Rehab hospitals keep asking us for a robotic gait trainer for stroke and spinal patients: a treadmill, overhead support that takes part of the body weight, and powered legs that walk the patient's own. Today two therapists do it by hand and tire in minutes. Patients weigh up to 135 kg and stand 1.60 to 1.80 m. They arrive in a wheelchair, and one attendant should be able to get them up to the belt. The lift is rated 150 kg with a metre of travel, and it has to carry up to 80 kg of the patient while they walk. I want 0.8 to 3.2 km/h, at least 500 x 1,200 mm of open belt, hips moving from 25° forward to 15° back, and knees bending to 60°. Patients need something to hold that takes their full weight on one hand. Patient and therapist must both be able to stop it. A stop or power cut mustn't drop anyone, and staff must be able to lower the patient by hand.

The bay is 3.7 m long and 3.2 m wide under a 2.9 m ceiling. Everything comes in through a 900 x 2,000 mm door, and the floor people want no more than 700 kg. Each bay has one 230 V, 16 A socket and oil-free air at 8 bar, up to 450 l/min. The patient's 32-inch television has VESA 200 holes; the therapist's monitor and treadmill console have VESA 100. It has to pass IEC 60601-1.

We'll build about 40 a year, and I'd like the build cost near €25,000. We have our own fabrication and machine shop, and the usual outside firms for castings, mouldings, sheet metal, printing, plating, sewing and electronics.

---

## What the patient asks of the machine

- A 135 kg patient weighs 1,324 N; I use 1,350 N on deck and handles.
- By usual body proportions, statures of 1.60 to 1.80 m put the hips 848 to 954 mm over the belt, with thighs of 392 to 441 mm.
- A relaxed leg of 22 kg, centred 0.43 m below the hip and held 25° forward, asks 22 × 9.81 × 0.43 × sin 25° = 39 N·m. The machine's leg adds about 14.
- At 3.2 km/h I expect some 45 strides a minute. A 40 mm rise and fall twice a stride peaks near 190 mm/s, which the weight support must follow.

## Getting in from behind

The wheelchair comes up a rear ramp. Both robotic legs hang on a gate that swings 130° about the left post. The hoist works with the gate open, so the patient is lifted first and the legs close in behind.

| Question | Choice | Rejected | Why |
|---|---|---|---|
| Joint drive | Air cylinders | Geared servomotors | 63 N·m is 275 W at each knee's 250°/s and 132 W at each hip's 120°/s, with four gearboxes and amplifiers. Vented cylinders go limp at a stop. |
| Air source | The bay's supply | Compressor on board | 315 l/min needs about 2.4 kW; the socket has 2.15 kW left |
| Weight relief | Air cylinder in series with a winch | Counterweight | 80 kg more uses up the floor limit |
| | | Winch alone | 38 mm/s cannot follow 190 mm/s |
| Gate height | Sleeves sliding on the hinge rod | Parallel links | 475 mm links moving 145 mm either way shift the hip axis 23 mm fore and aft |
| Ramp | 1,190 mm at 14.7° | 1 in 12 | A 307 mm rise would need 3.7 m, the whole bay |

The posts are 50 × 150 × 4 box and cranked: their feet stand 370 mm behind the portal, beside the gate, while the rope hangs over the walker. The winch driver limits the pull to 2.1 kN. On a 382 mm lever, with one post taking it all, that is about 20 MPa of fore-and-aft bending at the foot's cable hole.

## Lifting, relieving and never dropping

The rope winds at a 45 mm radius. Lifting 150 kg asks 1,472 × 0.045 = 66 N·m, or about 69 with the hanger and 76 with 2% friction at each of five sheaves; the driver allows 95. The self-locking worm holds 400 N·m, or 8.9 kN on the rope. The 5 mm rope breaks at 16 kN.

The relief cylinder has a 63 mm bore and pulls 2,040 N at 7 bar. Its moving sheave halves that to 1,020 N, or 104 kg, and doubles 70 mm of stroke to 140 mm. The legs' 6 bar would give 89 kg, of which hanger, harness and friction would leave only 76, so a branch feeds its regulator ahead of the air set's own. For lifting, and at any stop, a spring-applied rod lock shuts. It holds 6 kN, so 3 kN on the rope.

A second 63 mm cylinder, at 6 bar, carries gate and legs with 875 N on its own rope; I estimate their weight at 755 N. The gate floats 290 mm.

The harness drawn closes round 910 to 1,330 mm. That is too wide for slender patients and may be too tight for the heaviest, with 135 kg on 1.60 to 1.80 m, so each machine comes with two more: one for 650 to 950 mm and one for 1,290 to 1,600 mm.

## Hips and knees

Each joint has a 50 mm cylinder that pushes 1,178 N and pulls 1,057 N. At 25° forward the hip's lever is 66 mm: 1,057 × 0.066 = 70 N·m against 53 needed. The smallest knee lever is 60 mm, giving 63 N·m. Two 6004 bearings carry each joint, an encoder reads the angle and a load cell the force.

The thigh adjusts from 380 to 500 mm. Its knob only clamps; a key on two 10 mm pins, 46 mm apart, carries the knee's torque. At 88 N·m each pin sees 1.9 kN. The links are 26 mm thick, which leaves 5.8 mm beside each 14.4 mm fork for the rod end.

## Belt

With 0.2 friction the belt asks 1,350 × 0.2 × 0.04 = 11 N·m at the roller. The servo gives 3.2 × 10 × 1.25 × 0.9 = 36 N·m. At 240 rpm the belt runs about 3.7 km/h.

## A whole patient on one grip

The grip stands 597 mm ahead of its rod and 383 mm inboard, so 1,350 N gives 806 and 517 N·m. If all of it bends the 30 mm square rod, the corner sees 1,323,000 / 4,500 = 294 MPa. Stainless 304 would yield near 205 MPa; quenched and tempered 42CrMo4 stands about 650. The square section stops the handle swinging aside.

With the gate highest, the foot bar of a flexed leg rises to 733 mm over the belt, where a handle let right down its rod would hang at 594. A 200 mm spacer of 40 mm box under each clamp keeps it at 794, which leaves 61 mm for the fingers. The grips still go down to 820 mm, below the lowest hips.

## Making forty a year

At this volume and cost I avoid hard tooling and use stock sections.

| Pieces | Material | Process and what it asks |
|---|---|---|
| Base, posts, gate, handle spacers | S235 box | Sawn, drilled, welded; straight lengths |
| Portal arch | S235, 50 × 50 × 3 | Bent at 150 mm radius |
| Hinge and latch brackets, cabinet floors | S235 plate | Laser cut |
| Cabinet shells, header | DC01, 1.5 mm | Laser cut, bent |
| Hood, caps, side panels | ABS | Vacuum formed; leaning walls, rounded edges |
| Leg covers, cuffs | PA12 | Powder sintered; bosses and undercuts without moulds |
| Leg links, slide blocks | 6061-T6 | Milled |
| Joint cheeks | 6061-T6, 12 mm | Laser cut, bearing seats bored |
| Joint shafts | Stainless 303 | Turned |
| Rope sheaves | Acetal | Turned |
| Handle rods | 42CrMo4 | Sawn, drilled, hard chromed |
| Handles | S355 tube, 40 × 8 | Bent |
| Harness, straps | Webbing, padded cloth | Cut, sewn |

Cylinders, valves, winch, servo, bearings, safety relay and screens are bought.

## Lines, assembly and service

Mains stays in the left cabinet, the treadmill and the patient's screen, which has an isolating transformer. Gate, legs and handles carry at most 24 V. One looped conduit takes air, 24 V and signals to the gate.

The base is welded first, then the treadmill, posts, arch and cabinets go on. The gate slides onto its rod on the bench. Legs are built separately and hung on the gate, before handles, harness and screens are fitted. Screwed side panels open the cabinets for breakers and air set.

## Check against the brief

| Target | Verdict |
|---|---|
| 1.60 to 1.80 m | Met for leg length: hips 729 to 1,019 mm, thighs 380 to 500 mm; headroom under the hanger to be tested |
| 150 kg lift, 1 m | Winch and travel met by calculation: 76 of 95 N·m, 1,180 mm; sheaves, frame and harness to be load tested |
| 80 kg relief | Met by calculation: the 104 kg at the rope must also cover hanger, harness and friction, about 6 kg and 2% at each of four sheaves, which leaves 90. The relief is to be tested |
| 0.8 to 3.2 km/h | Top speed met, 3.7; smoothness at 0.8 to be tested |
| Open belt | Met: 560 × 1,373 mm, against 500 × 1,200 |
| Hip 25° / 15° | Met for thighs of 392 to 441 mm: 32° / 15°, and 20° back from 400 mm up. The controller sets the backward limit; 12° for all thighs under 400 mm would leave the shortest patients 3° short. At 392 mm and 15° the knee cylinder's eye hangs 96 mm below the hip axis, clear of the hip cover, against 90 at 400 mm and 20°. Shorter thighs keep 12° |
| Knee 60° | Met: 70° |
| 135 kg on one hand | Rod and tube met by calculation: 294 MPa, and about 150 MPa in S355; clamp, lug and strap to be load tested |
| Two people can stop it | Met for the therapist, by a button on the desk, and for the patient, by one on each handle; one on the right alone would miss patients without use of that hand |
| No drop, lowering by hand | To be tested: the lock and worm are there to hold the patient, and the crank lowers 5.7 mm a turn |
| One attendant on the ramp | Missed: patient and 20 kg chair need 386 N, so two attendants. A self-locking strap winch ahead of the belt must draw the chair up and let it down; its pull and anchorage have to be worked out |
| Bay and ceiling | Met: 3.28 × 2.8 m with the gate open, 2.62 m high, within 3.7 × 3.2 × 2.9 m |
| Door | Met: the base goes through on edge, 260 mm thick and 1,560 mm high; the door is 900 × 2,000 mm |
| 700 kg | Estimated 620 kg without the strap winch; to be weighed with it |
| Socket and air | Power met: 1.53 kW, drawing 8 of 16 A. Air estimated at 315 of 450 l/min; to be tested |
| VESA 200 and 100 | Met: plates with holes 200 mm apart for M6, and 100 mm apart for M4 |
| IEC 60601-1 | To be tested: leakage currents, insulation, trapping gaps and patient supports. The risk file it asks for has to be written first |
| €25,000 | Not costed; air drives, stock sections and printed leg covers serve it, but a priced parts list has to show it |

Some other weak spots remain. The balance rope must be unhooked before the gate opens; how a forgotten hook is caught has to be worked out before release. The soft cuff straps touch at the narrowest hip width: each thigh strap reaches 103 mm from a middle that stands 100 mm off the centre line, and each shank strap, with its cuff pushed right in, 81 mm from a middle 76 mm off it, so the inner width stops must move out by more than 5 mm a leg.

The model that follows doesn't have the strap winch yet, nor the smaller and the larger harness. Both hold up its release: one attendant can't get the heaviest patients up to the belt without the winch, and a slender patient can slip in a harness that is too wide.

design.py (build123d, millimetres) builds the pieces and their assembly, and ends with product, the parts list, where each made piece names the folder of its shop programs. Its other words: bodies: what moves as one, the first standing still; joins: how the copies of a body hold; joints: a tree, each at 0 in the pose drawn; stops: copies that meet at the end of a range; loops: pins that close a linkage; couples: gears, screws, belts and cables; followers: pushed along until they touch; cables: drawn only; order: each copy with the way it comes from, and how far; show: about six seconds of the product at work; carries: the load of its use; yearly: how many are made in a year; spec: the ratings, loads, sizes and flows of such a product; drives: what moves each axis; tools: tool points with their payload. Part 1 of 7:

FILE: design.py
"""Robotic gait trainer: treadmill, overhead weight support and two pneumatic exoskeleton legs on a rear gate.

z is up, +x is the patient's left, and the patient faces -y. The portal's top stands at y = 0.
"""

import math
from collections import defaultdict
from contextlib import contextmanager
from functools import cache

from build123d import *


# Stock sections: width, height, wall
BASE_TUBE = (50, 90, 4)
DECK_TUBE = (40, 100, 4)
POST_TUBE = (50, 150, 4)
ARCH_TUBE = (50, 50, 3)
GATE_TUBE = (40, 40, 3)
BACK_TUBE = (40, 40, 4)
BRACE_TUBE = (40, 30, 3)
POLE_ARM_TUBE = (80, 30, 3)
CONSOLE_TUBE = (100, 50, 3)
ARM_TUBE = (30, 30, 2)
ROLLER_ANGLE = (40, 40, 4)
CLEAR = {3: 3.4, 4: 4.5, 5: 5.5, 6: 6.6, 8: 9, 10: 11, 12: 13.5}  # clearance holes
WASHERS = {"Wide washer": (6.4, 18, 1.6), "Wide washer M8": (8.4, 24, 2), "Wide washer M12": (13, 37, 3), "Washer M8": (8.4, 16, 1.6)}  # bore, outside, thickness
RIVET_NUTS = {4: (6.1, 9, 4.5), 5: (7.1, 10, 5.5), 6: (9.1, 14, 6.5), 8: (11.1, 15.5, 8)}  # hole, length once set, thread
RIVET_HEAD = 1.5  # depth of its countersunk head
PRESS, DRIVE_FIT = 0.02, 0.06  # interference of a bearing's seat, and of a seat that carries thrust
PLAY = 0.04  # taken off a shaft that runs in a reamed hole

# Base
BASE_Z = 65
BASE_TOP = BASE_Z + BASE_TUBE[1]
POST_X = 755
POST_IN, POST_OUT = POST_X - POST_TUBE[0] / 2, POST_X + POST_TUBE[0] / 2
BASE_Y = (-990, 500)
CROSS_Y = (-850, -300, 370)
BOSS_D, BOSS_H = 36, 20
STEP_T, STEP_IN, STEP_REAR = 5, 430, 240
STEP_FRONT = (-1190, -1065)  # at its inner and outer edge
SKIRT_Z, STEP_LIP = 55, 32
STEP_RAIL_SCREWS = (-940, -560, -180, 200)
STEP_CROSS_X, STEP_TONGUE_X = 480, 620  # the tongue passes the post and lies on the rear cross member
FLOOR_LUG_BOLTS, POLE_LUG_BOLTS, POLE_RISER_Y = (-40, 40), (-945, -917), -980  # cabinets and pole come off, so that the base passes a door on edge

# Treadmill
DECK_X = 365
DECK_IN = DECK_X - DECK_TUBE[0] / 2
DECK_RAIL_Y = (-1160, 720)
DECK_RAIL_TOP = BASE_TOP + DECK_TUBE[1]
BUFFER_D, BUFFER_H, BUFFER_STUD, BUFFER_NUT = 30, 20, 20, 7
BUFFER_Y = (-800, -400, 0, 400)
DECK_T, DECK_FACE_T, DECK_W, DECK_Y = 18, 1, 780, (-905, 535)
DECK_TOP = DECK_RAIL_TOP + BUFFER_H + DECK_T + DECK_FACE_T
BATTEN_T, BATTEN_W = 6, 90
BELT_W, BELT_T = 560, 2
ROLLER_D, ROLLER_WALL, ROLLER_L = 80, 3, 580
ROLLER_Y = (-960, 590)
ROLLER_Z = DECK_TOP - ROLLER_D / 2
AXLE_L = 686
BRACKET_L, AXLE_SET = 25, (14, 24)  # from a bracket's corner to the axle: the front one is bolted solid, the rear one has room to tension the belt
PLUG_IN, ROLLER_PLAY = 20, 1  # depth of a roller plug in the tube; room at each end of a roller between its welded brackets
RAIL_T, RAIL_Y, RAIL_IN, TREAD_HALF = 3, (-872, 492), 283, 445
RAIL_TOP = DECK_TOP + BATTEN_T + RAIL_T
PILLAR_D, HOOD_PILLAR_Y, REAR_PILLAR_Y = 16, (-1000, -920), (560, 690)
COVER_Z = DECK_RAIL_TOP + 50  # underside of the hood's apron
REAR_Z = DECK_TOP + BELT_T + 5  # underside of the rear cover: too near the belt to draw a toe in
REAR_T, REAR_Y, REAR_LIP = 6, (495, 745), 70
RAMP_T, RAMP_L, RAMP_TIP, RAMP_SLOPE, RAMP_SCREW = 4, 1190, 130, 14.7, (715, 250)
KERB_H, KERB_X = 40, 434
RAMP_RIBS = range(45, 1000, 220)
TRAY_T, TRAY_Y, TRAY_Z = 6, (-1160, -1020), 165
MOTOR_Y, MOTOR_Z, MOTOR_X = -1112, 240, -250
MOTOR_BOLTS, MOTOR_PILOT, MOTOR_SHAFT, MOTOR_BRACKET_T = 56, 50, 22, 8
MOTOR_FOOT = [(MOTOR_X + 45, MOTOR_Y + y) for y in (-25, 25)] + [(MOTOR_X + 85, MOTOR_Y + y) for y in (-25, 25)]
DRIVE_PULLEY_D, MOTOR_PULLEY_D, FLYWHEEL_D, FLYWHEEL_HUB_D = 90, 72, 130, 42
RIBS, RIB_PITCH, RIB_DEPTH, RIB_FLOOR, RIB_ANGLE = 6, 3.56, 3.45, 0.5, 40  # ISO 9982, section PK
DRIVE_BELT_X, DRIVE_BELT_W, DRIVE_BELT_T = -303.5, RIBS * RIB_PITCH, 2
BELT_DRIVE_AT = (200, -1085)
HOOD_RIM, HOOD_NOSE, HOOD_REAR, HOOD_SWEEP = 235, -1385, -878, 2200  # the nose is an arc of radius HOOD_SWEEP
HOOD_TOP, HOOD_CHEEK_IN, HOOD_STEP_Y, HOOD_WALL, PAN_WALL = 343, 360, -1060, 3, 3
PAN_SCREWS = (-1130, -930)
FORM_R, SEAM = 9, 0.5  # outside radius of formed edges; gap at a trimmed rim

# Portal
HEIGHT = 2620
ARCH_R = 150
ARCH_Y = (POST_TUBE[1] - ARCH_TUBE[1]) / 2
ARCH_UNDER = HEIGHT - ARCH_TUBE[0]
SPLICE_Z, SLEEVE_H, SLEEVE_T, SLEEVE_LEG, SLEEVE_BOLT_Z, CRUSH_HOLE = 2158, 94, 4, 27, 24, 18
KNEE_Z, LEAN, POST_Y = 1750, 32, 370  # the post leans back from KNEE_Z down to POST_Y
POST_BEND_Z = KNEE_Z - POST_Y / math.tan(math.radians(LEAN))
PAD_T, FLANGE_T, FLANGE_W, FLANGE_L = 15, 12, 120, 240
FLANGE_BOLTS = [(25, -100), (25, 100), (95, -100), (95, -35), (95, 35), (95, 100)]  # inward from the outer face, and along y
POST_FOOT_Z = BASE_TOP + PAD_T + FLANGE_T
HEADER_Z, HEADER_T, HEADER_LAP = 2378, 1.5, 14
HEADER_SCREWS, HEADER_SLOT = (-560, -190, 190, 560), (100, 90)
STAY_D, STAY_X, STAY_Z = 10, (-690, -230, 230, 690), 2398
ROD_D, ROD_WAY, LUG_T = 30, 30.4, 12  # a rod stands on its lug and passes through its bracket
HINGE_X, GATE_Y, GATE_SWING = 690, 430, 130  # wide open, the legs leave 800 of the ramp free
BUMPER_T, BUMPER_W, BUMPER_Z, REST_COLLAR_H = 10, 36, (600, 920), 15
GATE_STOP_T, GATE_STOP_REACH = 8, 215  # from the hinge, along the open gate
HINGE_ROD_Z, LATCH_ROD_Z, HANDLE_ROD_Z = (465, 1895), (900, 1400), (700, 1400)
HINGE_TOP = HINGE_ROD_Z[1] + LUG_T  # the hinge rod ends flush with its bracket
HINGE_BOLTS, HINGE_PAD, HINGE_ARM_H, HINGE_PLATE_T = [(18, 1920), (54, 1920)], (-5, POST_TUBE[1] / 2, 1890, 1950), 42, 8
HANDLE_Y, STRAP_T, STRAP_R, STRAP_SCREW_Z = 110, 8, 18, 1380
HANDLE_BAR, HANDLE_BAR_WAY = 30, 30.4  # square, so that a handle can't swing aside

# Ropes and weight support
ROPE_D, ROPE_R, ROPE_WAY, SHEAVE_D, SHEAVE_W, BLOCK_SHEAVE_W = 5, 45, 15, 100, 16, 24  # both ropes are 7 x 19 steel, which breaks at 16 kN
GROOVE_R, GROOVE_ANGLE, GROOVE_LIP = 2.7, 45, 1
FAIRLEAD, FAIRLEAD_Z, FAIRLEAD_SCREWS, FAIRLEAD_PLATE_T = (92, 52, 25), 2472, [(-35, 0), (35, 0)], 8
TOP_SWITCH, TOP_SWITCH_AT, TOP_RING_DROP, TOP_RING_T, TOP_TRAVEL = (0, 0, 28, 40, 24), (-40, 44), 36, 3, (3, 10)  # it opens at the first
STUD_D, STUD_L, STUD_FOOT_D, SHEAVE_PLATE_T = 28, 55, 58, 12
KEEPER_T, KEEPER_W, KEEPER_LIFT = 3, 26, 4.5
FORK_T, FORK_W, FORK_HALF, FORK_DROP = 6, 40, 24, 68
SHEAVE_SET = STUD_L + 5  # from the stud's foot to the rope
STUD_WAY, STUD_EDGE, ARCH_LAP = STUD_D + 0.2, 30, 40  # the hoist's two studs on the arch stand through plates that lap the rear tube's front wall
ROPE_X, ROPE_Y, END_SHEAVE_Z, MIDDLE_SHEAVE_Z = -POST_OUT - SHEAVE_SET, -12, 2440, 2536
BALANCE_Y, BALANCE_RUN_Y, BALANCE_SKEW = 290, -30, 5  # the skew takes the balance rope past the hoist's
BALANCE_Z = ARCH_UNDER - SHEAVE_PLATE_T - SHEAVE_SET
FLOAT = (0, 290)  # of the gate: it sets the hips 730 to 1020 over the belt
BALANCER_Y, BALANCE_SHEAVE_X, ANCHOR_X, BALANCE_STROKE, ROD_SPACER_L = BALANCE_RUN_Y + ROPE_R, 185, 112, 150, 26
ROD_LOCK_L = 50
DROP_Y = 375  # where the rope enters the cabinet
DRUM_D, DRUM_PITCH, DRUM_TURNS, DRUM_GROOVE, DRUM_FLANGE_D, DRUM_FLANGE_T = 85, 6, 9, 1.8, 110, 5  # DRUM_D lies at the groove's floor
DRUM_W, DRUM_SET, DRUM_Z, WINCH_SHAFT, WINCH_BOLTS, WINCH_PILOT = DRUM_TURNS * DRUM_PITCH, 56, 720, 25, 62, 60
DRUM_Y = DROP_Y - 2 * ROPE_R - (DRUM_D + ROPE_D) / 2
RELIEF_Y, RELIEF_STROKE, SHELF_Z, SHELF_T, TACKLE_BORE = DROP_Y - ROPE_R, 70, 255, 10, 63
WORM_AT, WINCH_MOTOR_AT, LIMIT_SWITCH, CRANK_HOLE = (-45, -50), (-15, -98), (0, 0, 56, 60, 45), 20
CRANK_D, CRANK_L, CRANK_R, CRANK_CLIPS = 16, 100, 80, [(110, 340), (110, 400)]
CLIP_W, CLIP_FOOT, CLIP_SEAT = 16, 9, 4  # of a pipe clip: along the pipe, under it, and under the screw's head
POST_SHEAVE_Z = (1210, 1700)
GUARD_T, GUARD_HALF, GUARD_DEPTH, GUARD_TOP, GUARD_PILLAR_IN, GUARD_LIFT = 1.5, 82, 92, 2510, 150, 8
ROPE_PER_DEGREE = round(math.radians((DRUM_D + ROPE_D) / 2), 3)

# Cabinets: x runs outward from the inner wall, y from the middle
CABINET_X, CABINET_Y, CABINET_HALF = 785, 295, 200
LEFT_CABINET, RIGHT_CABINET = (240, 25, 20), (360, 125, 30)  # width, and the outer facets along x and y
FLOOR_T, WALL_T, SHELL_T, CAP_WALL = 8, 3, 1.5, 3
FLOOR_TOP = BASE_Z + FLOOR_T
CAP_Z, CABINET_TOP, INNER_FACET = 655, 840, 25
SHELL_SCREWS = [(65, 150), (65, 580)]
PANEL_X, PANEL_T, PANEL_HALF, PANEL_LEG, PANEL_PLATE_T = 96, 6, 122, 40, 8
PANEL_Z = (FLOOR_TOP + PANEL_PLATE_T, CABINET_TOP - CAP_WALL - PANEL_PLATE_T)
PANEL_BOLTS = [(150, -70), (150, 70), (116, 0)]
DOOR_Z, DOOR_W, DOOR_H, DOOR_WALL = 325, 320, 420, 2.6
HATCH, HATCH_SCREWS = (270, 390), (296, 296)
CONDUIT_Y, CONDUIT_Z, CONDUIT_D, CONDUIT_HOLE, BUSH_HOLE, POST_WAY_Z = 110, 615, 25, 32, 20, 90
STOP_WAY_Y = -150  # where the lead of the left handle's stop button leaves the left cabinet
ELBOW_R, ELBOW_L, CONDUIT_CLIP_X, CONDUIT_LOOP_Z = 30, 20, 535, 310
DUCT_AT, DUCT_HOLE, STATION_HOLE = (45, 140), 50, 25
FAN, FAN_HOLES, FAN_X, FAN_Z = (120, 25), 105, 151, 565
INLET_AT, INLET = (150, 160), (53, 34)
RECEIVER_AT, RECEIVER_D, AIR_SET_Z, AIR_INLET_L = (250, -88), 164, 420, 24
# Units on the electrics panel: y, z, width, height, depth
SUPPLY, CONTROLLER = (-55, 490, 100, 200, 45), (55, 490, 100, 170, 55)
SAFETY_RELAY, HOIST_CONTACTOR = (-85, 710, 45, 100, 90), (-39, 710, 36, 70, 60)
HOIST_DRIVER, CONTACTOR = (20, 710, 70, 110, 35), (84, 710, 45, 80, 80)
BATTERY, TRANSFORMER, BREAKERS = (0, 290, 150, 100, 110), (-62, 150, 90, 90, 75), (35, 150, 90, 90, 70)
EARTH_BARS = {s: (s * 97, 150, 16, 80, 14) for s in (1, -1)}
EAR = 12  # fixing ears of the units

# Gate
GATE_Z, BEAM_Z, GATE_ARM_Z, BRACE_Z = 1095, 87, 485, 215
GATE_UPRIGHT_X, GATE_END_X, BRACE_X = 585, -540, 470
HINGE_SLEEVE_D, HINGE_SLEEVE_L, HINGE_BUSH_D, HINGE_BUSH_L = 50, 110, 34, 20
COPE_SET = 16  # from the hinge to the horns of a gate arm
HINGE_SLEEVE_Z = (HINGE_ROD_Z[1] - FLOAT[1] - HINGE_SLEEVE_L / 2, GATE_Z - GATE_ARM_Z)
SLIDE_Y, SLIDE_Z, SLIDE_D, SLIDE_BUSH_D, SLIDE_BUSH_L = 370, 58, 20, 23, 25
LEG_X, WIDTH_RANGE = 352, (-50, 15)
BLOCK_W, BLOCK_D, BLOCK_H, COLLAR_L, ROD_PLATE_T = 120, 50, 200, 12, 10
SLIDE_X = (LEG_X - BLOCK_W / 2 + WIDTH_RANGE[0], LEG_X + BLOCK_W / 2 + WIDTH_RANGE[1] + COLLAR_L)
LEAD_D, LEAD, LEAD_NUT_D, LEAD_NUT_L, WHEEL_D, WHEEL_L = 12, 3, 22, 24, 76, 55
BLOCK_SCREWS = (-85, -30, 30, 85)
CATCH_Z, CATCH_H, CATCH_SCREWS, PLUNGER_X, PLUNGER_PULL = -40, 50, [(8, 12), (8, -12)], -650, 30
PLUNGER_D, PLUNGER_THREAD, CATCH_PLAY, CATCH_ROOM, CATCH_TAPE_T = 10, 16, 0.2, 5, 1  # the play is across the gate, the room along it
PLUNGER_Y = GATE_Y - ROD_D / 2 - CATCH_PLAY - PLUNGER_D / 2
BACK_Z, BACK_PLATE_T, BACK_BOLT_Z, BACK_CAP_T = (985, 1475), 8, 45, 12
BACK_PAD_Z, BACK_PAD, BACK_BOARD_T, PAD_BUFFER_Z = 1370, (120, 220), 12, 55
YOKE_Z, YOKE_T, YOKE_H, YOKE_HALF, YOKE_WING, YOKE_ANGLE, YOKE_BUFFER_Z = 1066, 4, 130, 150, 88, 50, 45
CARRIER_Y, CARRIER_Z, PAD_RANGE = 147.5, (990, 1450), (-35, 25)  # the pads stand 100 to 160 behind the hip axis
PAD_ARM_T, PAD_ARM_H, PAD_ARM_Z, PAD_STUD = 10, 40, (1010, 1370), 30
WING_CUSHION_AT, WING_CUSHION_W = 54, 62
FOAM_T = 25
JUNCTION = (0, 0, 60, 100, 45)

# Legs: y is behind the link, z runs up it
HIP_Y, HIP_Z = -45, 1025
HIP_FLEXED, KNEE_FLEXED = 30, 30
HIP_RANGE, KNEE_RANGE = (-20, 32), (0, 70)
THIGH, THIGH_RANGE, SHANK = 440, (380, 500), 245
LINK_T, LINK_W, SHANK_W, SPACER_T, CHEEK_T, CHEEK_R = 26, 50, 44, 3, 12, 38
CHEEK_IN = LINK_T / 2 + SPACER_T
CHEEK_OUT = CHEEK_IN + CHEEK_T
JOINT_BEARING, SHEAVE_BEARING = (20, 42, 12, 27), (12, 32, 10, 18.4)  # bore, outside, width, inner ring
CAP_D, CAP_T, CAP_PCD, ENCODER_D, ENCODER_L = 66, 4, 55, 44, 46
HIP_CRANK, HIP_EYE = (0, 75), (300, 80)
KNEE_CRANK, KNEE_EYE = (48, -58), (125, 259)
PIN_D, FORK_GAP, STOP_D, STOP_R, FLEXION_STOP = 10, 14.4, 20, 55, (46, 12)
KEY_W, KEY_PINS = 16, (168, 214)  # of the thigh's slide, above the knee
CLAMP_Z, CHEEK_TOP = sum(KEY_PINS) / 2, KEY_PINS[1] + 15
LEG_BORE, LEG_STROKE, EYE_L, ROD_OUT, CELL_L, ROD_END_L = 50, 90, 27, 8, 32, 36
EYE_W, EYE_FLANGE_T, EYE_ROOM = 31.6, 11, 13  # ISO 15552 rear eye MP4, size 50; how far a cheek may reach from its pin toward the flange
CYLINDERS = {50: (65.5, 45, 46.5, 8), 63: (75.5, 49, 56.5, 8)}  # ISO 21287: width, length less stroke, screw spacing, thread
SHUT_LENGTH = EYE_L + CYLINDERS[LEG_BORE][1] + LEG_STROKE + ROD_OUT + CELL_L + ROD_END_L
RELIEF_SHEAVE_Z = SHELF_Z + ROD_OUT + RELIEF_STROKE / 2 + CELL_L + FORK_DROP
BALANCE_FACE_X = BALANCE_SHEAVE_X + FORK_DROP + ROD_SPACER_L + ROD_OUT + FLOAT[1] / 2
VALVE_TRAY_Z, VALVE_TRAY_T, VALVE_X, VALVE_Y, VALVE_TRAY_SCREWS = 142, 5, 45, 165, (75, 255)
VALVE = (26, 110, 48)
BOARD, BOARD_Y, BOARD_HOLES, BOARD_LIFT = (56, 130, 2), 165, (48, 122), 8
PLUGS = {"supply": (0, -57), "hip encoder": (20, -42), "hip cell": (-20, -42), "knee encoder": (20, -23), "knee cell": (-20, -23), "hip valve": (-20, 42), "knee valve": (20, 42)}
COVER_HALF, HIP_RISE, THIGH_RISE, COVER_WALL, COVER_EDGE, COVER_GAP = 64, 3, 4, 3, 10, 0.4
HIP_COVER = [(-105, 14, 12), (-105, 137, 30), (-68, 158, 60), (180, 249, 30), (212, 240, 30), (283, 156, 30), (283, 40, 30), (218, -46, 30), (25, -46, 30), (-18, -40, 30)]
HIP_COVER_PANEL = [(-70, 35, 15), (-70, 105, 25), (170, 195, 20), (245, 135, 20), (245, 50, 20), (200, -15, 20), (60, -15, 15), (35, 35, 15)]
HIP_COVER_SCREWS = [(85, -22), (205, -15), (215, 133)]
HIP_VENTS = (28, 46, 64)
THIGH_COVER = [(-93, -52, 12), (-104, -360, 30), (-70, -426, 12), (48, -426, 25), (92, -350, 40), (80, -290, 60), (108, -225, 40), (92, -114, 25), (-25, -71, 10), (-45, -52, 10)]
THIGH_COVER_PANEL = [(-70, -74, 8), (-80, -355, 20), (-56, -404, 12), (38, -404, 15), (68, -348, 20), (56, -288, 60), (82, -222, 25), (70, -124, 15)]
THIGH_COVER_SCREWS = [(0, -95), (-42, -320)]
SHROUD_R, SHROUD_HALF, SHROUD_END = (46, 95), 57, 150  # the drum that closes the wedge before the hip, between thigh cover and hip cover
TONGUE_R, TONGUE_HALF = 71, 15  # the strip that closes the link's slot behind it
LOBE_R, LOBE_T, LOBE_TAIL, LOBE_SCREW_Y = 75, 3, (48, -155), 34  # the guards at its sides
THIGH_CUFF_Z, SHANK_CUFF_Z, SHANK_CUFF_STEP, CUFF_TRAVEL = -130, (-82, -205), 25, 60
THIGH_ROD, SHANK_ROD = (25, 30), (20, 26)  # in the link, and outside it
CUFF_FLANGE_D, CUFF_FLANGE_T, CUFF_PCD = 50, 10, 38
THIGH_MOUNT, SHANK_MOUNT = (0, 15), (CUFF_FLANGE_T, 10)  # how far the flange is sunk in the shell, and the wall under its screws' heads
THIGH_CUFF, SHANK_CUFF = (202, 100, 75), (166, 78, 62)  # from the link to the middle, radius, height
CUFF_WALL, CUFF_PAD_T, CUFF_BOSS, CUFF_WRAP, CUFF_PAD_WRAP = 6, 10, 20, 100, 160
CUFF_RIB, CUFF_SEAT, CUFF_BUCKLE_SCREW = (9, 11), 7, 26  # the ribs' depth at the sides, and what it gains at the boss
THIGH_STRAP, SHANK_STRAP = (19, 342, (90, 28)), (78, 305, (90,))  # degrees round the cuff: the two ends, and the holes for the bolt
KNOB_SLEEVE_D, CUFF_SLEEVE_D, KNOB_X = 18, 32, 72
FOOT_BAR_T, FOOT_BAR_Z, FOOT_PEG, FOOT_PEG_D, FOOT_PEG_L = 10, (-132, -154), (-245, -125), 16, 150

# Handles
HANDLE_Z, HANDLE_D, HANDLE_WALL, HANDLE_R, HANDLE_RANGE = 1130, 40, 8, 100, (-175.5, 70)  # at its lowest it stays 61 over the foot bar of a flexed leg
HANDLE_ELBOW_Y, HANDLE_TIP, HANDLE_COLLAR = -385, (305, -505, 1320), (50, 60)
GRIP_D, GRIP_L, STOP_BOX_D, STOP_BOX_L, STOP_BOX_AT = 46, 150, 80, 90, 275
CLAMP_W, CLAMP_H, CLAMP_Y, SOCKET_L, LEAD_ROOM, CLAMP_STUD = 62, 85, (-95, 28), 60, 14, 20
SOCKET_SCREWS = (15, 42)  # from the socket's floor
HANDLE_STOP_Z = HANDLE_Z + CLAMP_H / 2 + HANDLE_RANGE[1] + 5

# Hanger and harness
HANGER_Z, HANGER_L, HANGER_BAR, HANGER_END_T, HANGER_EYES = 1873, 320, (25, 30), 6, (-125, 0, 125)
HOOK_Y, HOOK_DROP, HOOK_L, HOIST_RANGE = 100, 72, 78, (-430, 750)
WEB_T, WEB_W, BELT_WEB_W, RISER_X = 3, 40, 38, 68
WEB_R, WEB_GAP, BAR_R, LOOP_NECK, SEWN_LAP = 12, 0.2, 3, (12, 28), 60  # a loop runs straight from its bar, closes, and is then box-stitched
RING_R, RING_ANGLE, RING_DROP, SLIDER_DROP, SLIDER_BARS, STRAP_TAIL = 8, 35, 40, 293, 20, 150
BAND_W, BAND_H, BAND_T, BAND_R, BAND_GAP, BAND_Z = 330, 150, 4, 65, 40, (980, 1138)
BUCKLE_L, BUCKLE_BASE, BUCKLE_BAR, BELT_BUCKLE_L, TAIL_LIFT, TAIL_RISE = 52, 1.5, 16, 68, 16, 50
CROTCH_Z, LEG_BUCKLE_Z = 938, 1016

# Screen pole
POLE_X, POLE_Y = -725, -1225
POLE_FOOT_D, POLE_FOOT_Z, POLE_FOOT_T, POLE_FLANGE_D, POLE_FLANGE_T, POLE_FLANGE_PCD = 260, 32, 8, 230, 8, 190
POLE_D, POLE_WALL, POLE_TOP, POLE_CAP_H, POLE_SPIGOT = 110, 3, 805, 48, 40
MAST_D, MAST_WALL, MAST_Z, MAST_RING_Z, MAST_RING_H, MAST_WAY_Z = 50, 3, (600, 1800), 620, 30, 1660
MAST_STOP, POLE_WAY = (100, 5, 370), 30  # diameter, wall and length of the tube that the mast comes down on
SCREEN_ARM, SCREEN_ARM_L, SCREEN_ARM_Z, SCREEN_STRUT, SCREEN_STRUT_X, SCREEN_LINK_T = 35, 300, (1620, 1755), 30, 140, 20
SCREEN, SCREEN_AT, SCREEN_LINK_ANGLE, VESA_T = (690, 378, 48), (-256, -1125, 1697), 38, 4
SPIDER_SPAN, SPIDER_WAIST, SOCKET_BAY, SOCKET_BAY_AT = 100, 64, (100, 46), (-240, -124)

# Operator's station, in a frame that stands on its post and faces -y
STATION_AT, STATION_YAW, STATION_T, STATION_TOP = (875, 195), 50, 6, 1400
CONSOLE, CONSOLE_AT, CONSOLE_TILT = (350, 365, 50), (-132, -135, 1217), 14  # the middle of its back
MONITOR, MONITOR_X, MONITOR_Z, MONITOR_TILT = (340, 225, 30), 280, 1376, 12
LAPTOP, LAPTOP_X, LAPTOP_Z, LAPTOP_TILT, LAPTOP_SET = (310, 235, 16), 397, 1022, 32, 105
MONITOR_ARM_END, LAPTOP_ARM_END, LAPTOP_STRUT_END = MONITOR_X + 35, LAPTOP_X + 25, 40 - LAPTOP_SET - LAPTOP[1]
DESK_X, DESK_Y, DESK_W, DESK_L, DESK_T, DESK_SLOPE, DESK_STOP = 112, -185, 110, 215, 2, 55, 165
DESK_BUTTONS = [(-28, 112), (0, 112), (28, 112), (-28, 80), (28, 80), (0, 52)]

STEEL, SHEET, STAINLESS = "mild steel S235", "steel DC01", "stainless steel 304"
TUBE_STEEL, PIN_STEEL = "structural steel S355", "alloy steel 42CrMo4"
ALUMINIUM, ALU_SHEET, SHAFT_STEEL = "aluminium 6061-T6", "aluminium 5052-H32", "stainless steel 303"
WHITE, BLACK, GREY = "#f2f2f2 paint", "#202022 paint", "#9ba3a8 paint"
BRIGHT, DARK, CLOTH = "anodised aluminium", "#2a2a2c plastic", "#1e1e20 fabric"
SIDES = (1, -1)
SIDE_NAME = {1: "left", -1: "right"}
CUT = Mode.SUBTRACT

# ---- Features. Points across an axis are (y, z) for "x", (x, z) for "y" and (x, y) for "z".

AXES = {"x": Vector(1, 0, 0), "y": Vector(0, 1, 0), "z": Vector(0, 0, 1)}
PLANES = {"x": Plane.YZ, "y": Plane.XZ, "z": Plane.XY}


def sin(degrees):
    return math.sin(math.radians(degrees))


def cos(degrees):
    return math.cos(math.radians(degrees))


def tan(degrees):
    return math.tan(math.radians(degrees))


def polar(radius, degrees):
    return radius * cos(degrees), radius * sin(degrees)


def circle(diameter, count, start=90):
    return [polar(diameter / 2, start + k * 360 / count) for k in range(count)]


def grid(width, height, at=(0, 0)):
    return [(at[0] + a * width / 2, at[1] + b * height / 2) for a in (-1, 1) for b in (-1, 1)]


def rectangle(u0, u1, v0, v1, radius=0):
    return [(u0, v0, radius), (u1, v0, radius), (u1, v1, radius), (u0, v1, radius)]


def centred(width, height, radius=0, at=(0, 0)):
    return rectangle(at[0] - width / 2, at[0] + width / 2, at[1] - height / 2, at[1] + height / 2, radius)


def across(axis, level):
    return PLANES[axis].offset(level * PLANES[axis].z_dir.dot(AXES[axis])) if isinstance(axis, str) else axis.offset(level)


def outline(plane, corners):
    """A sketch through corners (u, v) or (u, v, radius)."""
    points, turns = [Vector(*c[:2]) for c in corners], []
    for k, corner in enumerate(corners):
        here, radius = points[k], corner[2] if len(corner) > 2 else 0
        back, on = (points[k - 1] - here).normalized(), (points[(k + 1) % len(points)] - here).normalized()
        half = back.get_angle(on) / 2
        middle = here + (back + on).normalized() * (radius / sin(half) - radius) if radius else None
        turns.append((here + back * (radius / tan(half)), middle, here + on * (radius / tan(half))))
    with BuildSketch(plane) as sketch:
        with BuildLine():
            for before, (start, middle, end) in zip(turns[-1:] + turns, turns):
                if (start - before[2]).length > 1e-6:
                    Line(before[2], start)
                if middle is not None:
                    ThreePointArc(start, middle, end)
        make_face()
    return sketch.sketch


def raise_up(axis, sketch, low, high, mode):
    extrude(sketch, amount=high - low, dir=AXES[axis] if isinstance(axis, str) else axis.z_dir, mode=mode)


def slab(axis, corners, low, high, mode=Mode.ADD):
    """An outline extruded along an axis, or along a plane's normal, from low to high."""
    low, high = sorted((low, high))
    raise_up(axis, outline(across(axis, low), corners), low, high, mode)


def bosses(axis, spots, diameter, low, high, mode=Mode.ADD):
    low, high = sorted((low, high))
    with BuildSketch(across(axis, low)) as sketch:
        with Locations(*spots):
            Circle(diameter / 2)
    raise_up(axis, sketch.sketch, low, high, mode)


def holes(axis, spots, diameter, low, high):
    bosses(axis, spots, diameter, low, high, CUT)


def nut_holes(axis, spots, d, face, way=1):
    """Countersunk holes for rivet nuts, in a wall whose outside looks along the axis or against it."""
    radius = RIVET_NUTS[d][0] / 2
    with Locations(*[Plane(across(axis, face).from_local_coords(spot), z_dir=AXES[axis] * way) for spot in spots]):
        CounterSinkHole(radius, radius + RIVET_HEAD, RIVET_NUTS[d][1], 90)


def slot(axis, a, b, width, low, high, mode=CUT):
    low, high = sorted((low, high))
    with BuildSketch(across(axis, low)) as sketch:
        SlotCenterPoint(((a[0] + b[0]) / 2, (a[1] + b[1]) / 2), b, width)
    raise_up(axis, sketch.sketch, low, high, mode)


def spun(profile, mode=Mode.ADD):
    """A profile of (radius, z) revolved about z."""
    revolve(outline(Plane.XZ, profile), Axis.Z, mode=mode)


def ring(bore, outside, low, high, edge=0):
    """The profile of a sleeve, its edges chamfered."""
    a, b = bore / 2, outside / 2
    if not edge:
        return [(a, low), (b, low), (b, high), (a, high)]
    rim = [(b - edge, low), (b, low + edge), (b, high - edge), (b - edge, high)]
    return rim + ([(a + edge, high), (a, high - edge), (a, low + edge), (a + edge, low)] if bore else [(0, high), (0, low)])


def rib_grooves(radius, middle):
    """The part of a pulley's profile that takes the ribbed belt, z rising."""
    floor, mouth, root = RIB_FLOOR / 2, RIB_FLOOR / 2 + RIB_DEPTH * tan(RIB_ANGLE / 2), radius - RIB_DEPTH
    levels = [middle + RIB_PITCH * (k - (RIBS - 1) / 2) for k in range(RIBS)]
    return [corner for z in levels for corner in ((radius, z - mouth), (root, z - floor), (root, z + floor), (radius, z + mouth))]


def hexagon(flats, low, high, mode=Mode.ADD):
    slab("z", circle(flats / cos(30), 6, 0), low, high, mode)


def keyway(width, reach, low, high):
    slab("z", rectangle(0, reach, -width / 2, width / 2), low, high, CUT)


def box_tube(axis, section, low, high, slopes=(0, 0)):
    """A length of box section. The ends rise by slopes, in degrees, along the section's height."""
    width, height, wall = section
    slab(axis, centred(width, height, 1.5 * wall), low - height, high + height)
    slab(axis, centred(width - 2 * wall, height - 2 * wall, 0.5 * wall), low - height, high + height, CUT)
    for level, slope, keep in ((low, slopes[0], Keep.TOP), (high, slopes[1], Keep.BOTTOM)):
        split(bisect_by=Plane(AXES[axis] * level, z_dir=AXES[axis] - PLANES[axis].y_dir * tan(slope)), keep=keep)


def shifted(points, distance, closed=False):
    """A polyline moved to its left."""
    points = [Vector(*p[:2]) for p in points]
    sides = [Vector(0, 0, 1).cross(b - a).normalized() for a, b in zip(points, points[1:] + points[:1])]
    before, after = (sides[-1:] + sides[:-1], sides) if closed else (sides[:1] + sides[:-1], sides[:-1] + sides[-2:-1])
    return [tuple(p + (m + n) * (distance / (1 + m.dot(n))))[:2] for p, m, n in zip(points, before, after)]


def turning(points, k):
    """1 where a polyline turns left at its point k, -1 where it turns right."""
    a, b, c = (Vector(*points[i % len(points)][:2]) for i in (k - 1, k, k + 1))
    return 1 if (b - a).cross(c - b).Z > 0 else -1


def folded(line, thickness, radius=None):
    """The section of a bent sheet that lies to the left of a polyline; radius is the inside one, of all bends or of each."""
    other, last = shifted(line, thickness), len(line) - 1
    radii = (0, *radius) if isinstance(radius, tuple) else [radius or thickness] * last
    near = [(*p, radii[k] + thickness * (turning(line, k) > 0) if 0 < k < last else 0) for k, p in enumerate(line)]
    far = [(*p, radii[k] + thickness * (turning(line, k) < 0) if 0 < k < last else 0) for k, p in enumerate(other)]
    return near + far[::-1]


def inset(corners, distance):
    """A closed anticlockwise outline with rounded corners, drawn in by a distance."""
    return [(*p, max(c[2] - distance * turning(corners, k), 0)) for k, (p, c) in enumerate(zip(shifted(corners, distance, True), corners))]


def flange(a, b, top, thickness, depth):
    """A flange bent square from the edge a to b of a level sheet, on the edge's right; down if depth is positive."""
    along = Vector(*b) - Vector(*a)
    plane = Plane((*a, top), x_dir=along.cross(Vector(0, 0, 1)), z_dir=-along)
    t = thickness
    section = [(0, 0), (2 * t, 0, 2 * t), (2 * t, -abs(depth)), (t, -abs(depth)), (t, -t, t), (0, -t)]
    slab(plane, section if depth > 0 else [(c[0], -t - c[1], *c[2:]) for c in section], -along.length, 0)


def arc_band(inner, thickness, start, end, height, low):
    revolve(outline(Plane.XZ.rotated((0, 0, start)), rectangle(inner, inner + thickness, low, low + height)), Axis.Z, end - start)


def faceted(base, leans, bottom, top, wall=0):
    """A convex body on an anticlockwise base, each side leaning in by its own angle, with rounded edges; wall draws it in."""
    with BuildPart() as body:
        slab("z", centred(4000, 4000), bottom - 2 * FORM_R, top - wall)
        for a, b, lean in zip(base, base[1:] + base[:1], leans):
            normal = (Vector(*b) - Vector(*a)).cross(Vector(0, 0, 1)).normalized() * cos(lean) + Vector(0, 0, sin(lean))
            split(bisect_by=Plane(Vector(*a, bottom) - normal * wall, z_dir=normal), keep=Keep.BOTTOM)
        fillet([e for e in body.edges() if e.center().Z > bottom - 2 * FORM_R + 1], FORM_R - wall)
    return body.part


def belt_loop(small, large, distance, grow):
    """The outline round two pulleys, the small one at the origin and the large one along +u."""
    a, b = small / 2 + grow, large / 2 + grow
    wrap = 90 + math.degrees(math.asin((b - a) / distance))
    with BuildSketch(Plane.YZ) as sketch:
        with BuildLine():
            near = ThreePointArc(polar(a, wrap), (-a, 0), polar(a, -wrap))
            far = ThreePointArc(*[Vector(distance, 0) + Vector(*polar(b, t)) for t in (-wrap, 0, wrap)])
            Line(near @ 1, far @ 0)
            Line(far @ 1, near @ 0)
        make_face()
    return sketch.sketch


def bent_path(points, radius):
    with BuildLine() as path:
        FilletPolyline(*points, radius=radius)
    return path.wire()


# ---- The list of pieces

PIECES = {}


def made(name, material, finish, **more):
    def enter(function):
        PIECES[name] = {"folder": function.__name__[5:], "material": material, "finish": finish, **more}
        return cache(function)
    return enter


def bought(name, what, finish=None, material=None, grams=None, threads=None, **more):
    def enter(function):
        entry = {"bought": what, "finish": finish, "material": material, "grams": grams, "threads": threads, **more}
        PIECES[name] = {key: value for key, value in entry.items() if value}
        return cache(function)
    return enter


PITCH = {3: 0.5, 4: 0.7, 5: 0.8, 6: 1, 8: 1.25, 10: 1.5, 12: 1.75, 16: 2}


def threads(axis, spots, d, start, end, male=False, pitch=None):
    ends = [[list(across(axis, level).from_local_coords(spot)) for level in (start, end)] for spot in spots]
    return [{"male": male, "d": d, "pitch": pitch or PITCH[d], "from": a, "to": b} for a, b in ends]


MIDDLE = [(0, 0)]

# ---- Base


@made("Base rail", STEEL, BLACK)
def make_base_rail():
    with BuildPart() as rail:
        box_tube("y", BASE_TUBE, *BASE_Y)
        nut_holes("z", [(0, y) for y in STEP_RAIL_SCREWS], 6, BASE_TUBE[1] / 2)
        nut_holes("z", [(0, y) for y in (*POLE_LUG_BOLTS, *(CABINET_Y + y for y in FLOOR_LUG_BOLTS))], 8, -BASE_TUBE[1] / 2, -1)
    return rail.part


@made("Cross member", STEEL, BLACK)
def make_cross_member():
    with BuildPart() as member:
        box_tube("x", BASE_TUBE, -POST_IN, POST_IN)
        nut_holes("z", [(s * STEP_CROSS_X, 0) for s in SIDES], 6, BASE_TUBE[1] / 2)
    return member.part


@made("Foot boss", STEEL, BLACK)
def make_foot_boss():
    with BuildPart() as boss:
        spun(ring(16, BOSS_D, 0, BOSS_H, 0.5))
    return boss.part


@made("Floor lug", STEEL, BLACK)
def make_floor_lug():
    with BuildPart() as plate:  # its top is masked, and so is its seat under the rail, which it earths
        slab("z", rectangle(-22, 100, -60, 60, 8), 0, FLOOR_T)
        holes("z", [(0, y) for y in FLOOR_LUG_BOLTS], CLEAR[8], 0, FLOOR_T)
    return plate.part


@bought("Levelling foot", "levelling foot M16 x 45, base 80, 800 kg", "black plastic", "steel", 190, threads("z", MIDDLE, 16, 24, BASE_Z - 3, True))
def make_levelling_foot():
    with BuildPart() as foot:
        spun([(0, 0), (40, 0), (40, 7, 3), (16, 18, 4), (8, 18), (8, BASE_Z - 4), (7, BASE_Z - 3), (0, BASE_Z - 3)])
        hexagon(17, 18, 24)
    return foot.part


def post_plate(thickness, hole, corner):
    with BuildPart() as plate:
        slab("z", rectangle(0, FLANGE_W, -FLANGE_L / 2, FLANGE_L / 2, corner), 0, thickness)
        holes("z", FLANGE_BOLTS, hole, 0, thickness)
    return plate.part


@made("Post pad", STEEL, BLACK)
def make_post_pad():
    return post_plate(PAD_T, 12, 0)


def step(side):
    """The tread plate beside the treadmill, with its skirt and its front lip."""
    top, edge, tongue = BASE_TOP + STEP_T, POST_OUT - STEP_T, CROSS_Y[2] + BASE_TUBE[0] / 2
    front = [(side * STEP_IN, STEP_FRONT[0]), (side * edge, STEP_FRONT[1])]
    skirt = [(side * edge, STEP_FRONT[1]), (side * edge, CABINET_Y - CABINET_HALF - 5)]
    with BuildPart() as plate:
        slab("z", [*front, (side * edge, STEP_REAR), (side * STEP_TONGUE_X, STEP_REAR, 15), (side * STEP_TONGUE_X, tongue, 10), (side * STEP_IN, tongue)], BASE_TOP, top)
        flange(*front[::side], top, STEP_T, STEP_LIP)
        flange(*skirt[::side], top, STEP_T, top - SKIRT_Z)
        reach = (side * (POST_OUT - 1), side * (POST_OUT + 2 * STEP_T))
        slab("x", [(STEP_FRONT[1], top - STEP_LIP), (STEP_FRONT[1], SKIRT_Z), (STEP_FRONT[1] + 70, SKIRT_Z)], *reach, CUT)
        holes("z", step_screws(side), CLEAR[6], BASE_TOP, top)
    return plate.part


def step_screws(side):
    return [(side * POST_X, y) for y in STEP_RAIL_SCREWS] + [(side * STEP_CROSS_X, y) for y in CROSS_Y]


@made("Left step", STEEL, BLACK)
def make_left_step():
    return step(1)


@made("Right step", STEEL, BLACK)
def make_right_step():
    return step(-1)


# ---- Treadmill


@made("Deck rail", STEEL, BLACK)
def make_deck_rail():
    with BuildPart() as rail:
        box_tube("y", DECK_TUBE, *DECK_RAIL_Y)
        nut_holes("z", [(0, y) for y in BUFFER_Y], 8, DECK_TUBE[1] / 2)
        nut_holes("z", [(0, y) for y in PAN_SCREWS], 6, -DECK_TUBE[1] / 2, -1)
    return rail.part


@made("Roller bracket", STEEL, BLACK)
def make_roller_bracket():
    w, h, t = ROLLER_ANGLE
    with BuildPart() as bracket:
        slab("x", [(0, 0), (w, 0), (w, t), (t, t), (t, h), (0, h)], -BRACKET_L / 2, BRACKET_L / 2)
        holes("y", [(0, t + JOINT_BEARING[0] / 2)], CLEAR[8], 0, t)
    return bracket.part


BELT_DRIVE = (0, 0, 100, 150, 70)

BELT_DRIVE_SCREWS = [(BELT_DRIVE_AT[0] + s * (BELT_DRIVE[3] + EAR) / 2, BELT_DRIVE_AT[1]) for s in SIDES]


@made("Motor tray", STEEL, BLACK)
def make_motor_tray():
    with BuildPart() as tray:
        slab("z", rectangle(-DECK_IN, DECK_IN, *TRAY_Y), 0, TRAY_T)
        for x, y in MOTOR_FOOT:  # the slots tension the drive belt
            slot("z", (x, y - 6), (x, y + 6), CLEAR[8], 0, TRAY_T)
        holes("z", BELT_DRIVE_SCREWS, 5, 0, TRAY_T)
    return tray.part


@made("Motor bracket", STEEL, "zinc steel")
def make_motor_bracket():
    t, height = MOTOR_BRACKET_T, MOTOR_Z - TRAY_Z - TRAY_T - MOTOR_BRACKET_T
    with BuildPart() as bracket:
        slab("y", folded([(-t, 45), (-t, -height - t), (105, -height - t)], t, 12), -48, 48)
        holes("x", MIDDLE, MOTOR_PILOT + 0.3, -t, 0)
        holes("x", grid(MOTOR_BOLTS, MOTOR_BOLTS), CLEAR[6], -t, 0)
        holes("z", [(x - MOTOR_X, y - MOTOR_Y) for x, y in MOTOR_FOOT], 8, -height - t, -height)
    return bracket.part


BELT_MOTOR = "servo gear motor 230 V 1 kW 3000 rpm 3.2 N m, planetary gearbox 10:1 for 3 kN across its shaft, with encoder"


@bought("Belt motor", BELT_MOTOR, "black paint", "steel", 6200, threads("z", grid(MOTOR_BOLTS, MOTOR_BOLTS), 6, 0, -14))
def make_belt_motor():
    with BuildPart() as motor:
        slab("z", centred(80, 80, 8), -20, 0)
        bosses("z", MIDDLE, 80, -95, -20)
        slab("z", centred(80, 80, 12), -250, -95)
        bosses("z", MIDDLE, 68, -285, -250)
        bosses("z", MIDDLE, MOTOR_PILOT, 0, 4)
        bosses("y", [(0, -230)], 22, 35, 55)  # socket
        holes("z", MIDDLE, MOTOR_SHAFT + 0.2, -40, 4)
        holes("z", grid(MOTOR_BOLTS, MOTOR_BOLTS), 6, -14, 0)
    return motor.part


def keyed_shaft(diameter, low, high, key):
    width, start, end = key
    with BuildPart() as shaft:
        spun(ring(0, diameter, low, high, 0.8))
        slab("z", rectangle(0, diameter / 2 + 0.4 * width, -width / 2, width / 2), start, end)
    return shaft.part


@bought("Belt motor shaft", BELT_MOTOR, "steel", "steel", 315)
def make_belt_motor_shaft():
    return keyed_shaft(MOTOR_SHAFT, -39.5, 64, (6, 20, 60))  # key DIN 6885 6 x 6


MOTOR_KEYWAY, WINCH_KEYWAY = (6, MOTOR_SHAFT / 2 + 2.8), (8, WINCH_SHAFT / 2 + 3.3)  # DIN 6885: width, and the floor from the axis
FLYWHEEL_Z, FLYWHEEL_SCREW_Z = (6, 19, 37, 68), 13  # along the motor's shaft: the hub's end, its back, its front, the pulley's end


@made("Flywheel", "steel C45", "blackened steel")
def make_flywheel():
    hub, back, front, end = FLYWHEEL_Z
    bore, boss, rim, pulley = MOTOR_SHAFT / 2, FLYWHEEL_HUB_D / 2, FLYWHEEL_D / 2, MOTOR_PULLEY_D / 2
    with BuildPart() as wheel:
        spun([(bore, hub + 0.5), (bore + 0.5, hub), (boss - 1, hub), (boss, hub + 1), (boss, back), (rim - 1, back), (rim, back + 1), (rim, front - 1), (rim - 1, front), (pulley, front),
              *rib_grooves(pulley, MOTOR_X - DRIVE_BELT_X), (pulley, end - 1), (pulley - 1, end), (bore + 0.5, end), (bore, end - 0.5)])
        keyway(*MOTOR_KEYWAY, hub, end)
        holes("y", [(0, FLYWHEEL_SCREW_Z)], 5, 0, boss)
    return wheel.part


@bought("Drive belt", "ribbed belt 6 PK 560, endless", "black rubber", "rubber", 60)
def make_drive_belt():
    distance = math.hypot(ROLLER_Y[0] - MOTOR_Y, ROLLER_Z - MOTOR_Z)
    with BuildPart() as belt:  # its ribs, which lie in the pulleys' grooves, are left off
        extrude(belt_loop(MOTOR_PULLEY_D, DRIVE_PULLEY_D, distance, DRIVE_BELT_T), DRIVE_BELT_W / 2, both=True)
        extrude(belt_loop(MOTOR_PULLEY_D, DRIVE_PULLEY_D, distance, 0), DRIVE_BELT_W / 2, both=True, mode=CUT)
    return belt.part


@bought("Running belt", "treadmill running belt 560 x 3350 x 2, PVC on polyester", "#303032 rubber", "rubber", 4200)
def make_running_belt():
    with BuildPart() as belt:
        extrude(belt_loop(ROLLER_D, ROLLER_D, ROLLER_Y[1] - ROLLER_Y[0], BELT_T), BELT_W / 2, both=True)
        extrude(belt_loop(ROLLER_D, ROLLER_D, ROLLER_Y[1] - ROLLER_Y[0], 0), BELT_W / 2, both=True, mode=CUT)
    return belt.part


@made("Roller tube", STEEL, "zinc steel")
def make_roller_tube():
    with BuildPart() as tube:  # not crowned
        spun(ring(ROLLER_D - 2 * ROLLER_WALL, ROLLER_D, -ROLLER_L / 2, ROLLER_L / 2))
    return tube.part


PLUG_OUT = DECK_IN - BRACKET_L - ROLLER_PLAY - SPACER_T - ROLLER_L / 2


def roller_plug(outside, grooves=()):
    spigot, seat, rim = ROLLER_D / 2 - ROLLER_WALL - 0.1, (JOINT_BEARING[1] - PRESS) / 2, outside / 2
    floor = PLUG_OUT - JOINT_BEARING[2]
    with BuildPart() as plug:  # seat for a 6004 bearing
        spun([(17, -PLUG_IN), (spigot - 1, -PLUG_IN), (spigot, 1 - PLUG_IN), (spigot, 0), (rim - 0.5, 0), (rim, 0.5), *grooves, (rim, PLUG_OUT - 1), (rim - 1, PLUG_OUT), (seat + 0.5, PLUG_OUT), (seat, PLUG_OUT - 0.5), (seat, floor), (17, floor)])
    return plug.part


@made("Roller plug", STEEL, "zinc steel")
def make_roller_plug():
    return roller_plug(ROLLER_D - 2)


@made("Roller pulley", STEEL, "zinc steel")
def make_roller_pulley():
    return roller_plug(DRIVE_PULLEY_D, rib_grooves(DRIVE_PULLEY_D / 2, -DRIVE_BELT_X - ROLLER_L / 2))


AXLE_BOLT_X = DECK_IN - BRACKET_L / 2


@made("Roller axle", SHAFT_STEEL, "stainless steel")
def make_roller_axle():
    with BuildPart() as axle:  # ground bar, h6: the bearings slide on it
        bosses("x", MIDDLE, JOINT_BEARING[0], -AXLE_L / 2, AXLE_L / 2)
        holes("y", [(s * AXLE_BOLT_X, 0) for s in SIDES], 8, -20, 20)
    return axle.part


@bought("Rubber buffer", "rubber buffer mount 30 x 20 M8, stud 20 mm and tapped hole", "black rubber", "rubber", 40, threads("z", MIDDLE, 8, 0, -BUFFER_STUD, True) + threads("z", MIDDLE, 8, BUFFER_H, BUFFER_H - BUFFER_NUT))
def make_rubber_buffer():
    with BuildPart() as buffer:
        spun([(0, -BUFFER_STUD), (3.4, -BUFFER_STUD), (4, 0.6 - BUFFER_STUD), (4, 0), (BUFFER_D / 2, 0), (BUFFER_D / 2, BUFFER_H), (4, BUFFER_H), (4, BUFFER_H - BUFFER_NUT), (0, BUFFER_H - BUFFER_NUT)])
    return buffer.part


def deck_layer(thickness):
    with BuildPart() as deck:
        slab("z", rectangle(-DECK_W / 2, DECK_W / 2, *DECK_Y), 0, thickness)
        holes("z", [(s * DECK_X, y) for s in SIDES for y in BUFFER_Y], CLEAR[8], 0, thickness)
    return deck.part


@made("Deck", "plywood", BLACK)
def make_deck():
    return deck_layer(DECK_T)


@made("Deck face", "phenolic laminate", DARK)
def make_deck_face():
    return deck_layer(DECK_FACE_T)  # waxed; the belt slides on it with a friction of 0.2, which asks 11 N m under 1350 N


@made("Batten", "plywood", "plywood")
def make_batten():
    with BuildPart() as batten:  # lifts the side rail over the belt
        slab("z", rectangle(25 - BATTEN_W, 25, RAIL_Y[0] + 10, RAIL_Y[1] - 10), 0, BATTEN_T)
        holes("z", [(0, y) for y in BUFFER_Y], CLEAR[8], 0, BATTEN_T)
    return batten.part


def side_rail(side):
    line = [(TREAD_HALF - 24, BASE_TOP + 8), (TREAD_HALF, HOOD_RIM), (TREAD_HALF, RAIL_TOP - 30), (TREAD_HALF - 30, RAIL_TOP), (RAIL_IN, RAIL_TOP)]
    with BuildPart() as rail:
        slab("y", folded([(side * x, z) for x, z in line][::side], RAIL_T), *RAIL_Y)
        holes("z", [(side * DECK_X, y) for y in BUFFER_Y], CLEAR[8], RAIL_TOP - RAIL_T, RAIL_TOP)
    return rail.part


@made("Left side rail", ALU_SHEET, BLACK)
def make_left_side_rail():
    return side_rail(1)


@made("Right side rail", ALU_SHEET, BLACK)
def make_right_side_rail():
    return side_rail(-1)


@made("Hood pillar", STEEL, BLACK)
def make_hood_pillar():
    return guide_rod(PILLAR_D, COVER_Z - DECK_RAIL_TOP, 6, (1,))


@made("Rear pillar", STEEL, BLACK)
def make_rear_pillar():
    return guide_rod(PILLAR_D, REAR_Z - DECK_RAIL_TOP, 6, (1,))


@made("Rear cover", STEEL, BLACK)
def make_rear_cover():
    top, edge, half = REAR_Z + REAR_T, REAR_Y[1] - 2 * REAR_T, TREAD_HALF - 3 * REAR_T
    with BuildPart() as cover:  # 1350 N at its front edge bends it 3.6, and the belt lies 5 under it
        slab("y", folded([(TREAD_HALF, BASE_TOP + 8), (TREAD_HALF, top), (-TREAD_HALF, top), (-TREAD_HALF, BASE_TOP + 8)], REAR_T), REAR_Y[0], edge)
        flange((half, edge), (-half, edge), top, REAR_T, REAR_LIP)
        holes("z", [(s * DECK_X, y) for s in SIDES for y in REAR_PILLAR_Y], CLEAR[6], REAR_Z, top)
        holes("y", [(s * AXLE_BOLT_X, ROLLER_Z) for s in SIDES], 11.5, edge, REAR_Y[1])  # for the key that tensions the belt
        for s in SIDES:
            nut_holes("x", [RAMP_SCREW], 6, s * TREAD_HALF, s)
    return cover.part


RAMP_HEAD = (REAR_Y[1] + 2, REAR_Z + REAR_T)


@made("Ramp rib", ALUMINIUM, BLACK)
def make_ramp_rib():
    return gate_tube("x", 6 - TREAD_HALF, TREAD_HALF - 6)


@made("Ramp", ALU_SHEET, BLACK)
def make_ramp():
    (y0, top), half, cheek = RAMP_HEAD, TREAD_HALF + RAMP_T, RAMP_L - RAMP_TIP
    slope = Plane((0, y0, top), x_dir=(1, 0, 0), z_dir=(0, -cos(RAMP_SLOPE), sin(RAMP_SLOPE)))
    ear = RAMP_SCREW[0] - 15
    with BuildPart() as ramp:  # coated with a gritted powder; its cheeks stand on the floor
        slab(slope, folded([(half, -30), (half, 0), (-half, 0), (-half, -30)], RAMP_T, 5), -cheek, 0)
        down = [(y0 + run * cos(RAMP_SLOPE) - 30 * sin(RAMP_SLOPE), top - run * sin(RAMP_SLOPE) - 30 * cos(RAMP_SLOPE)) for run in (0, cheek)]
        for s in SIDES:
            slab("x", [*down, (down[1][0] - 2, 0), (y0, 0), (y0, RAMP_SCREW[1] - 20, 5), (ear, RAMP_SCREW[1] - 20, 8), (ear, down[0][1], 8)], s * TREAD_HALF, s * half)
        slab(slope, rectangle(-half + 14, half - 14, -RAMP_T, 0), -RAMP_L, -cheek)
        holes("x", [RAMP_SCREW], CLEAR[6], -half, half)
    return ramp.part


@made("Ramp kerb", ALU_SHEET, BLACK)
def make_ramp_kerb():
    end = RAMP_L - RAMP_TIP
    with BuildPart() as kerb:  # keeps a wheelchair's castors on the ramp
        slab("x", [(0, 0), (end, 0), (end, 8), (end - 200, KERB_H, 60), (120, KERB_H, 60), (0, 8)], -RAMP_T / 2, RAMP_T / 2)
    return kerb.part


def swept_nose(profile, wall, half):
    """A side profile of (y, z, radius), swung about an upright axis far behind it and cut to a width."""
    pivot = HOOD_NOSE + HOOD_SWEEP
    with BuildPart() as nose:
        revolve(outline(Plane.YZ, inset(profile, wall)).rotate(Axis((0, pivot, 0), (0, 0, 1)), -20), Axis((0, pivot, 0), (0, 0, 1)), 40)
        slab("y", [(-half - 20, HOOD_RIM - 20), (half + 20, HOOD_RIM - 20), (half - 10, HOOD_TOP + 20), (10 - half, HOOD_TOP + 20)], -2000, 2000, Mode.INTERSECT)
        flanks = [f for f in nose.faces().filter_by(GeomType.PLANE) if abs(f.normal_at().X) > 0.9]
        fillet([e for f in flanks for e in f.edges() if e.center().Z > HOOD_RIM], FORM_R - 1 - wall)
    return nose.part


@cache
def hood_body(wall):
    """The motor hood as a solid: a low apron over the roller, a domed lid and two raised cheeks."""
    low = HOOD_RIM - 2 * FORM_R
    lid = [(HOOD_NOSE - 2, low, 0), (HOOD_STEP_Y + 60, low, 0), (HOOD_STEP_Y - 22, HOOD_TOP - 2, 15), (HOOD_NOSE + 180, HOOD_TOP - 6, 500), (HOOD_NOSE + 42, HOOD_TOP - 38, 25), (HOOD_NOSE + 26, HOOD_RIM + 32, FORM_R), (HOOD_NOSE + 3, HOOD_RIM + 26, FORM_R)]
    with BuildPart() as body:
        add(swept_nose(lid, wall, HOOD_CHEEK_IN + 25 - wall))
        add(faceted([(-TREAD_HALF + 2, -1200), (TREAD_HALF - 2, -1200), (TREAD_HALF - 2, HOOD_REAR + 80), (-TREAD_HALF + 2, HOOD_REAR + 80)], [5] * 4, HOOD_RIM, COVER_Z + HOOD_WALL, wall))
        for s in SIDES:
            base = [(s * (HOOD_CHEEK_IN - 15), HOOD_NOSE + 18), (s * (TREAD_HALF + 4), HOOD_NOSE + 30), (s * (TREAD_HALF + 4), HOOD_STEP_Y + 10), (s * (HOOD_CHEEK_IN - 15), HOOD_STEP_Y + 10)]
            add(faceted(base[::s], [32, 4, 15, 15] if s > 0 else [15, 4, 32, 15], HOOD_RIM, HOOD_TOP + 3, wall))
    return body.part


@made("Hood", "ABS", "#242426 plastic")
def make_hood():
    with BuildPart() as hood:
        add(hood_body(0))
        add(hood_body(HOOD_WALL), mode=CUT)
        slab("z", rectangle(-600, 600, -1500, HOOD_REAR), HOOD_RIM, 400, Mode.INTERSECT)
        holes("z", [(s * DECK_X, y) for s in SIDES for y in HOOD_PILLAR_Y], CLEAR[6], COVER_Z - 1, COVER_Z + 5)
    return hood.part


@cache
def pan_body(wall):
    """The pan under the motor bay as a solid, upside down, its rim at z = 0."""
    depth, front = HOOD_RIM - BASE_TOP + PAN_WALL, HOOD_NOSE + 6
    base = [(-TREAD_HALF, front + 32), (-TREAD_HALF / 3, front), (TREAD_HALF / 3, front), (TREAD_HALF, front + 32), (TREAD_HALF, HOOD_REAR + 80), (-TREAD_HALF, HOOD_REAR + 80)]
    return faceted(base, [63, 63, 63, 17, 5, 17], 0, depth, wall)


@made("Hood pan", "ABS", "#242426 plastic")
def make_hood_pan():
    with BuildPart() as pan:
        add(pan_body(0))
        add(pan_body(PAN_WALL), mode=CUT)
        slab("z", rectangle(-600, 600, -1500, HOOD_REAR), SEAM, 200, Mode.INTERSECT)
        holes("z", [(s * DECK_X, y) for s in SIDES for y in PAN_SCREWS], CLEAR[6], 60, 100)
    return pan.part


# ---- Portal

SLANT_L = POST_Y / sin(LEAN)
SPLICE_BOLTS = [(s * ARCH_Y, SPLICE_Z - SLEEVE_BOLT_Z) for s in SIDES]


@made("Post flange", STEEL, WHITE)
def make_post_flange():
    return post_plate(FLANGE_T, CLEAR[12], 8)


@made("Post foot", STEEL, WHITE)
def make_post_foot():
    with BuildPart() as tube:
        box_tube("z", POST_TUBE, 0, POST_BEND_Z - POST_FOOT_Z, (0, LEAN / 2))
        holes("y", [(0, POST_WAY_Z)], BUSH_HOLE, -POST_TUBE[1], 0)  # way out for the balancer's air line
    return tube.part


@made("Post slant", STEEL, WHITE)
def make_post_slant():
    with BuildPart() as tube:
        box_tube("z", POST_TUBE, 0, SLANT_L, (-LEAN / 2, -LEAN / 2))
    return tube.part


@made("Post head", STEEL, WHITE)
def make_post_head():
    with BuildPart() as tube:
        box_tube("z", POST_TUBE, 0, SPLICE_Z - KNEE_Z, (LEAN / 2, 0))
        holes("x", [(y, z - KNEE_Z) for y, z in SPLICE_BOLTS + HINGE_BOLTS], CRUSH_HOLE, -POST_TUBE[0], POST_TUBE[0])
    return tube.part
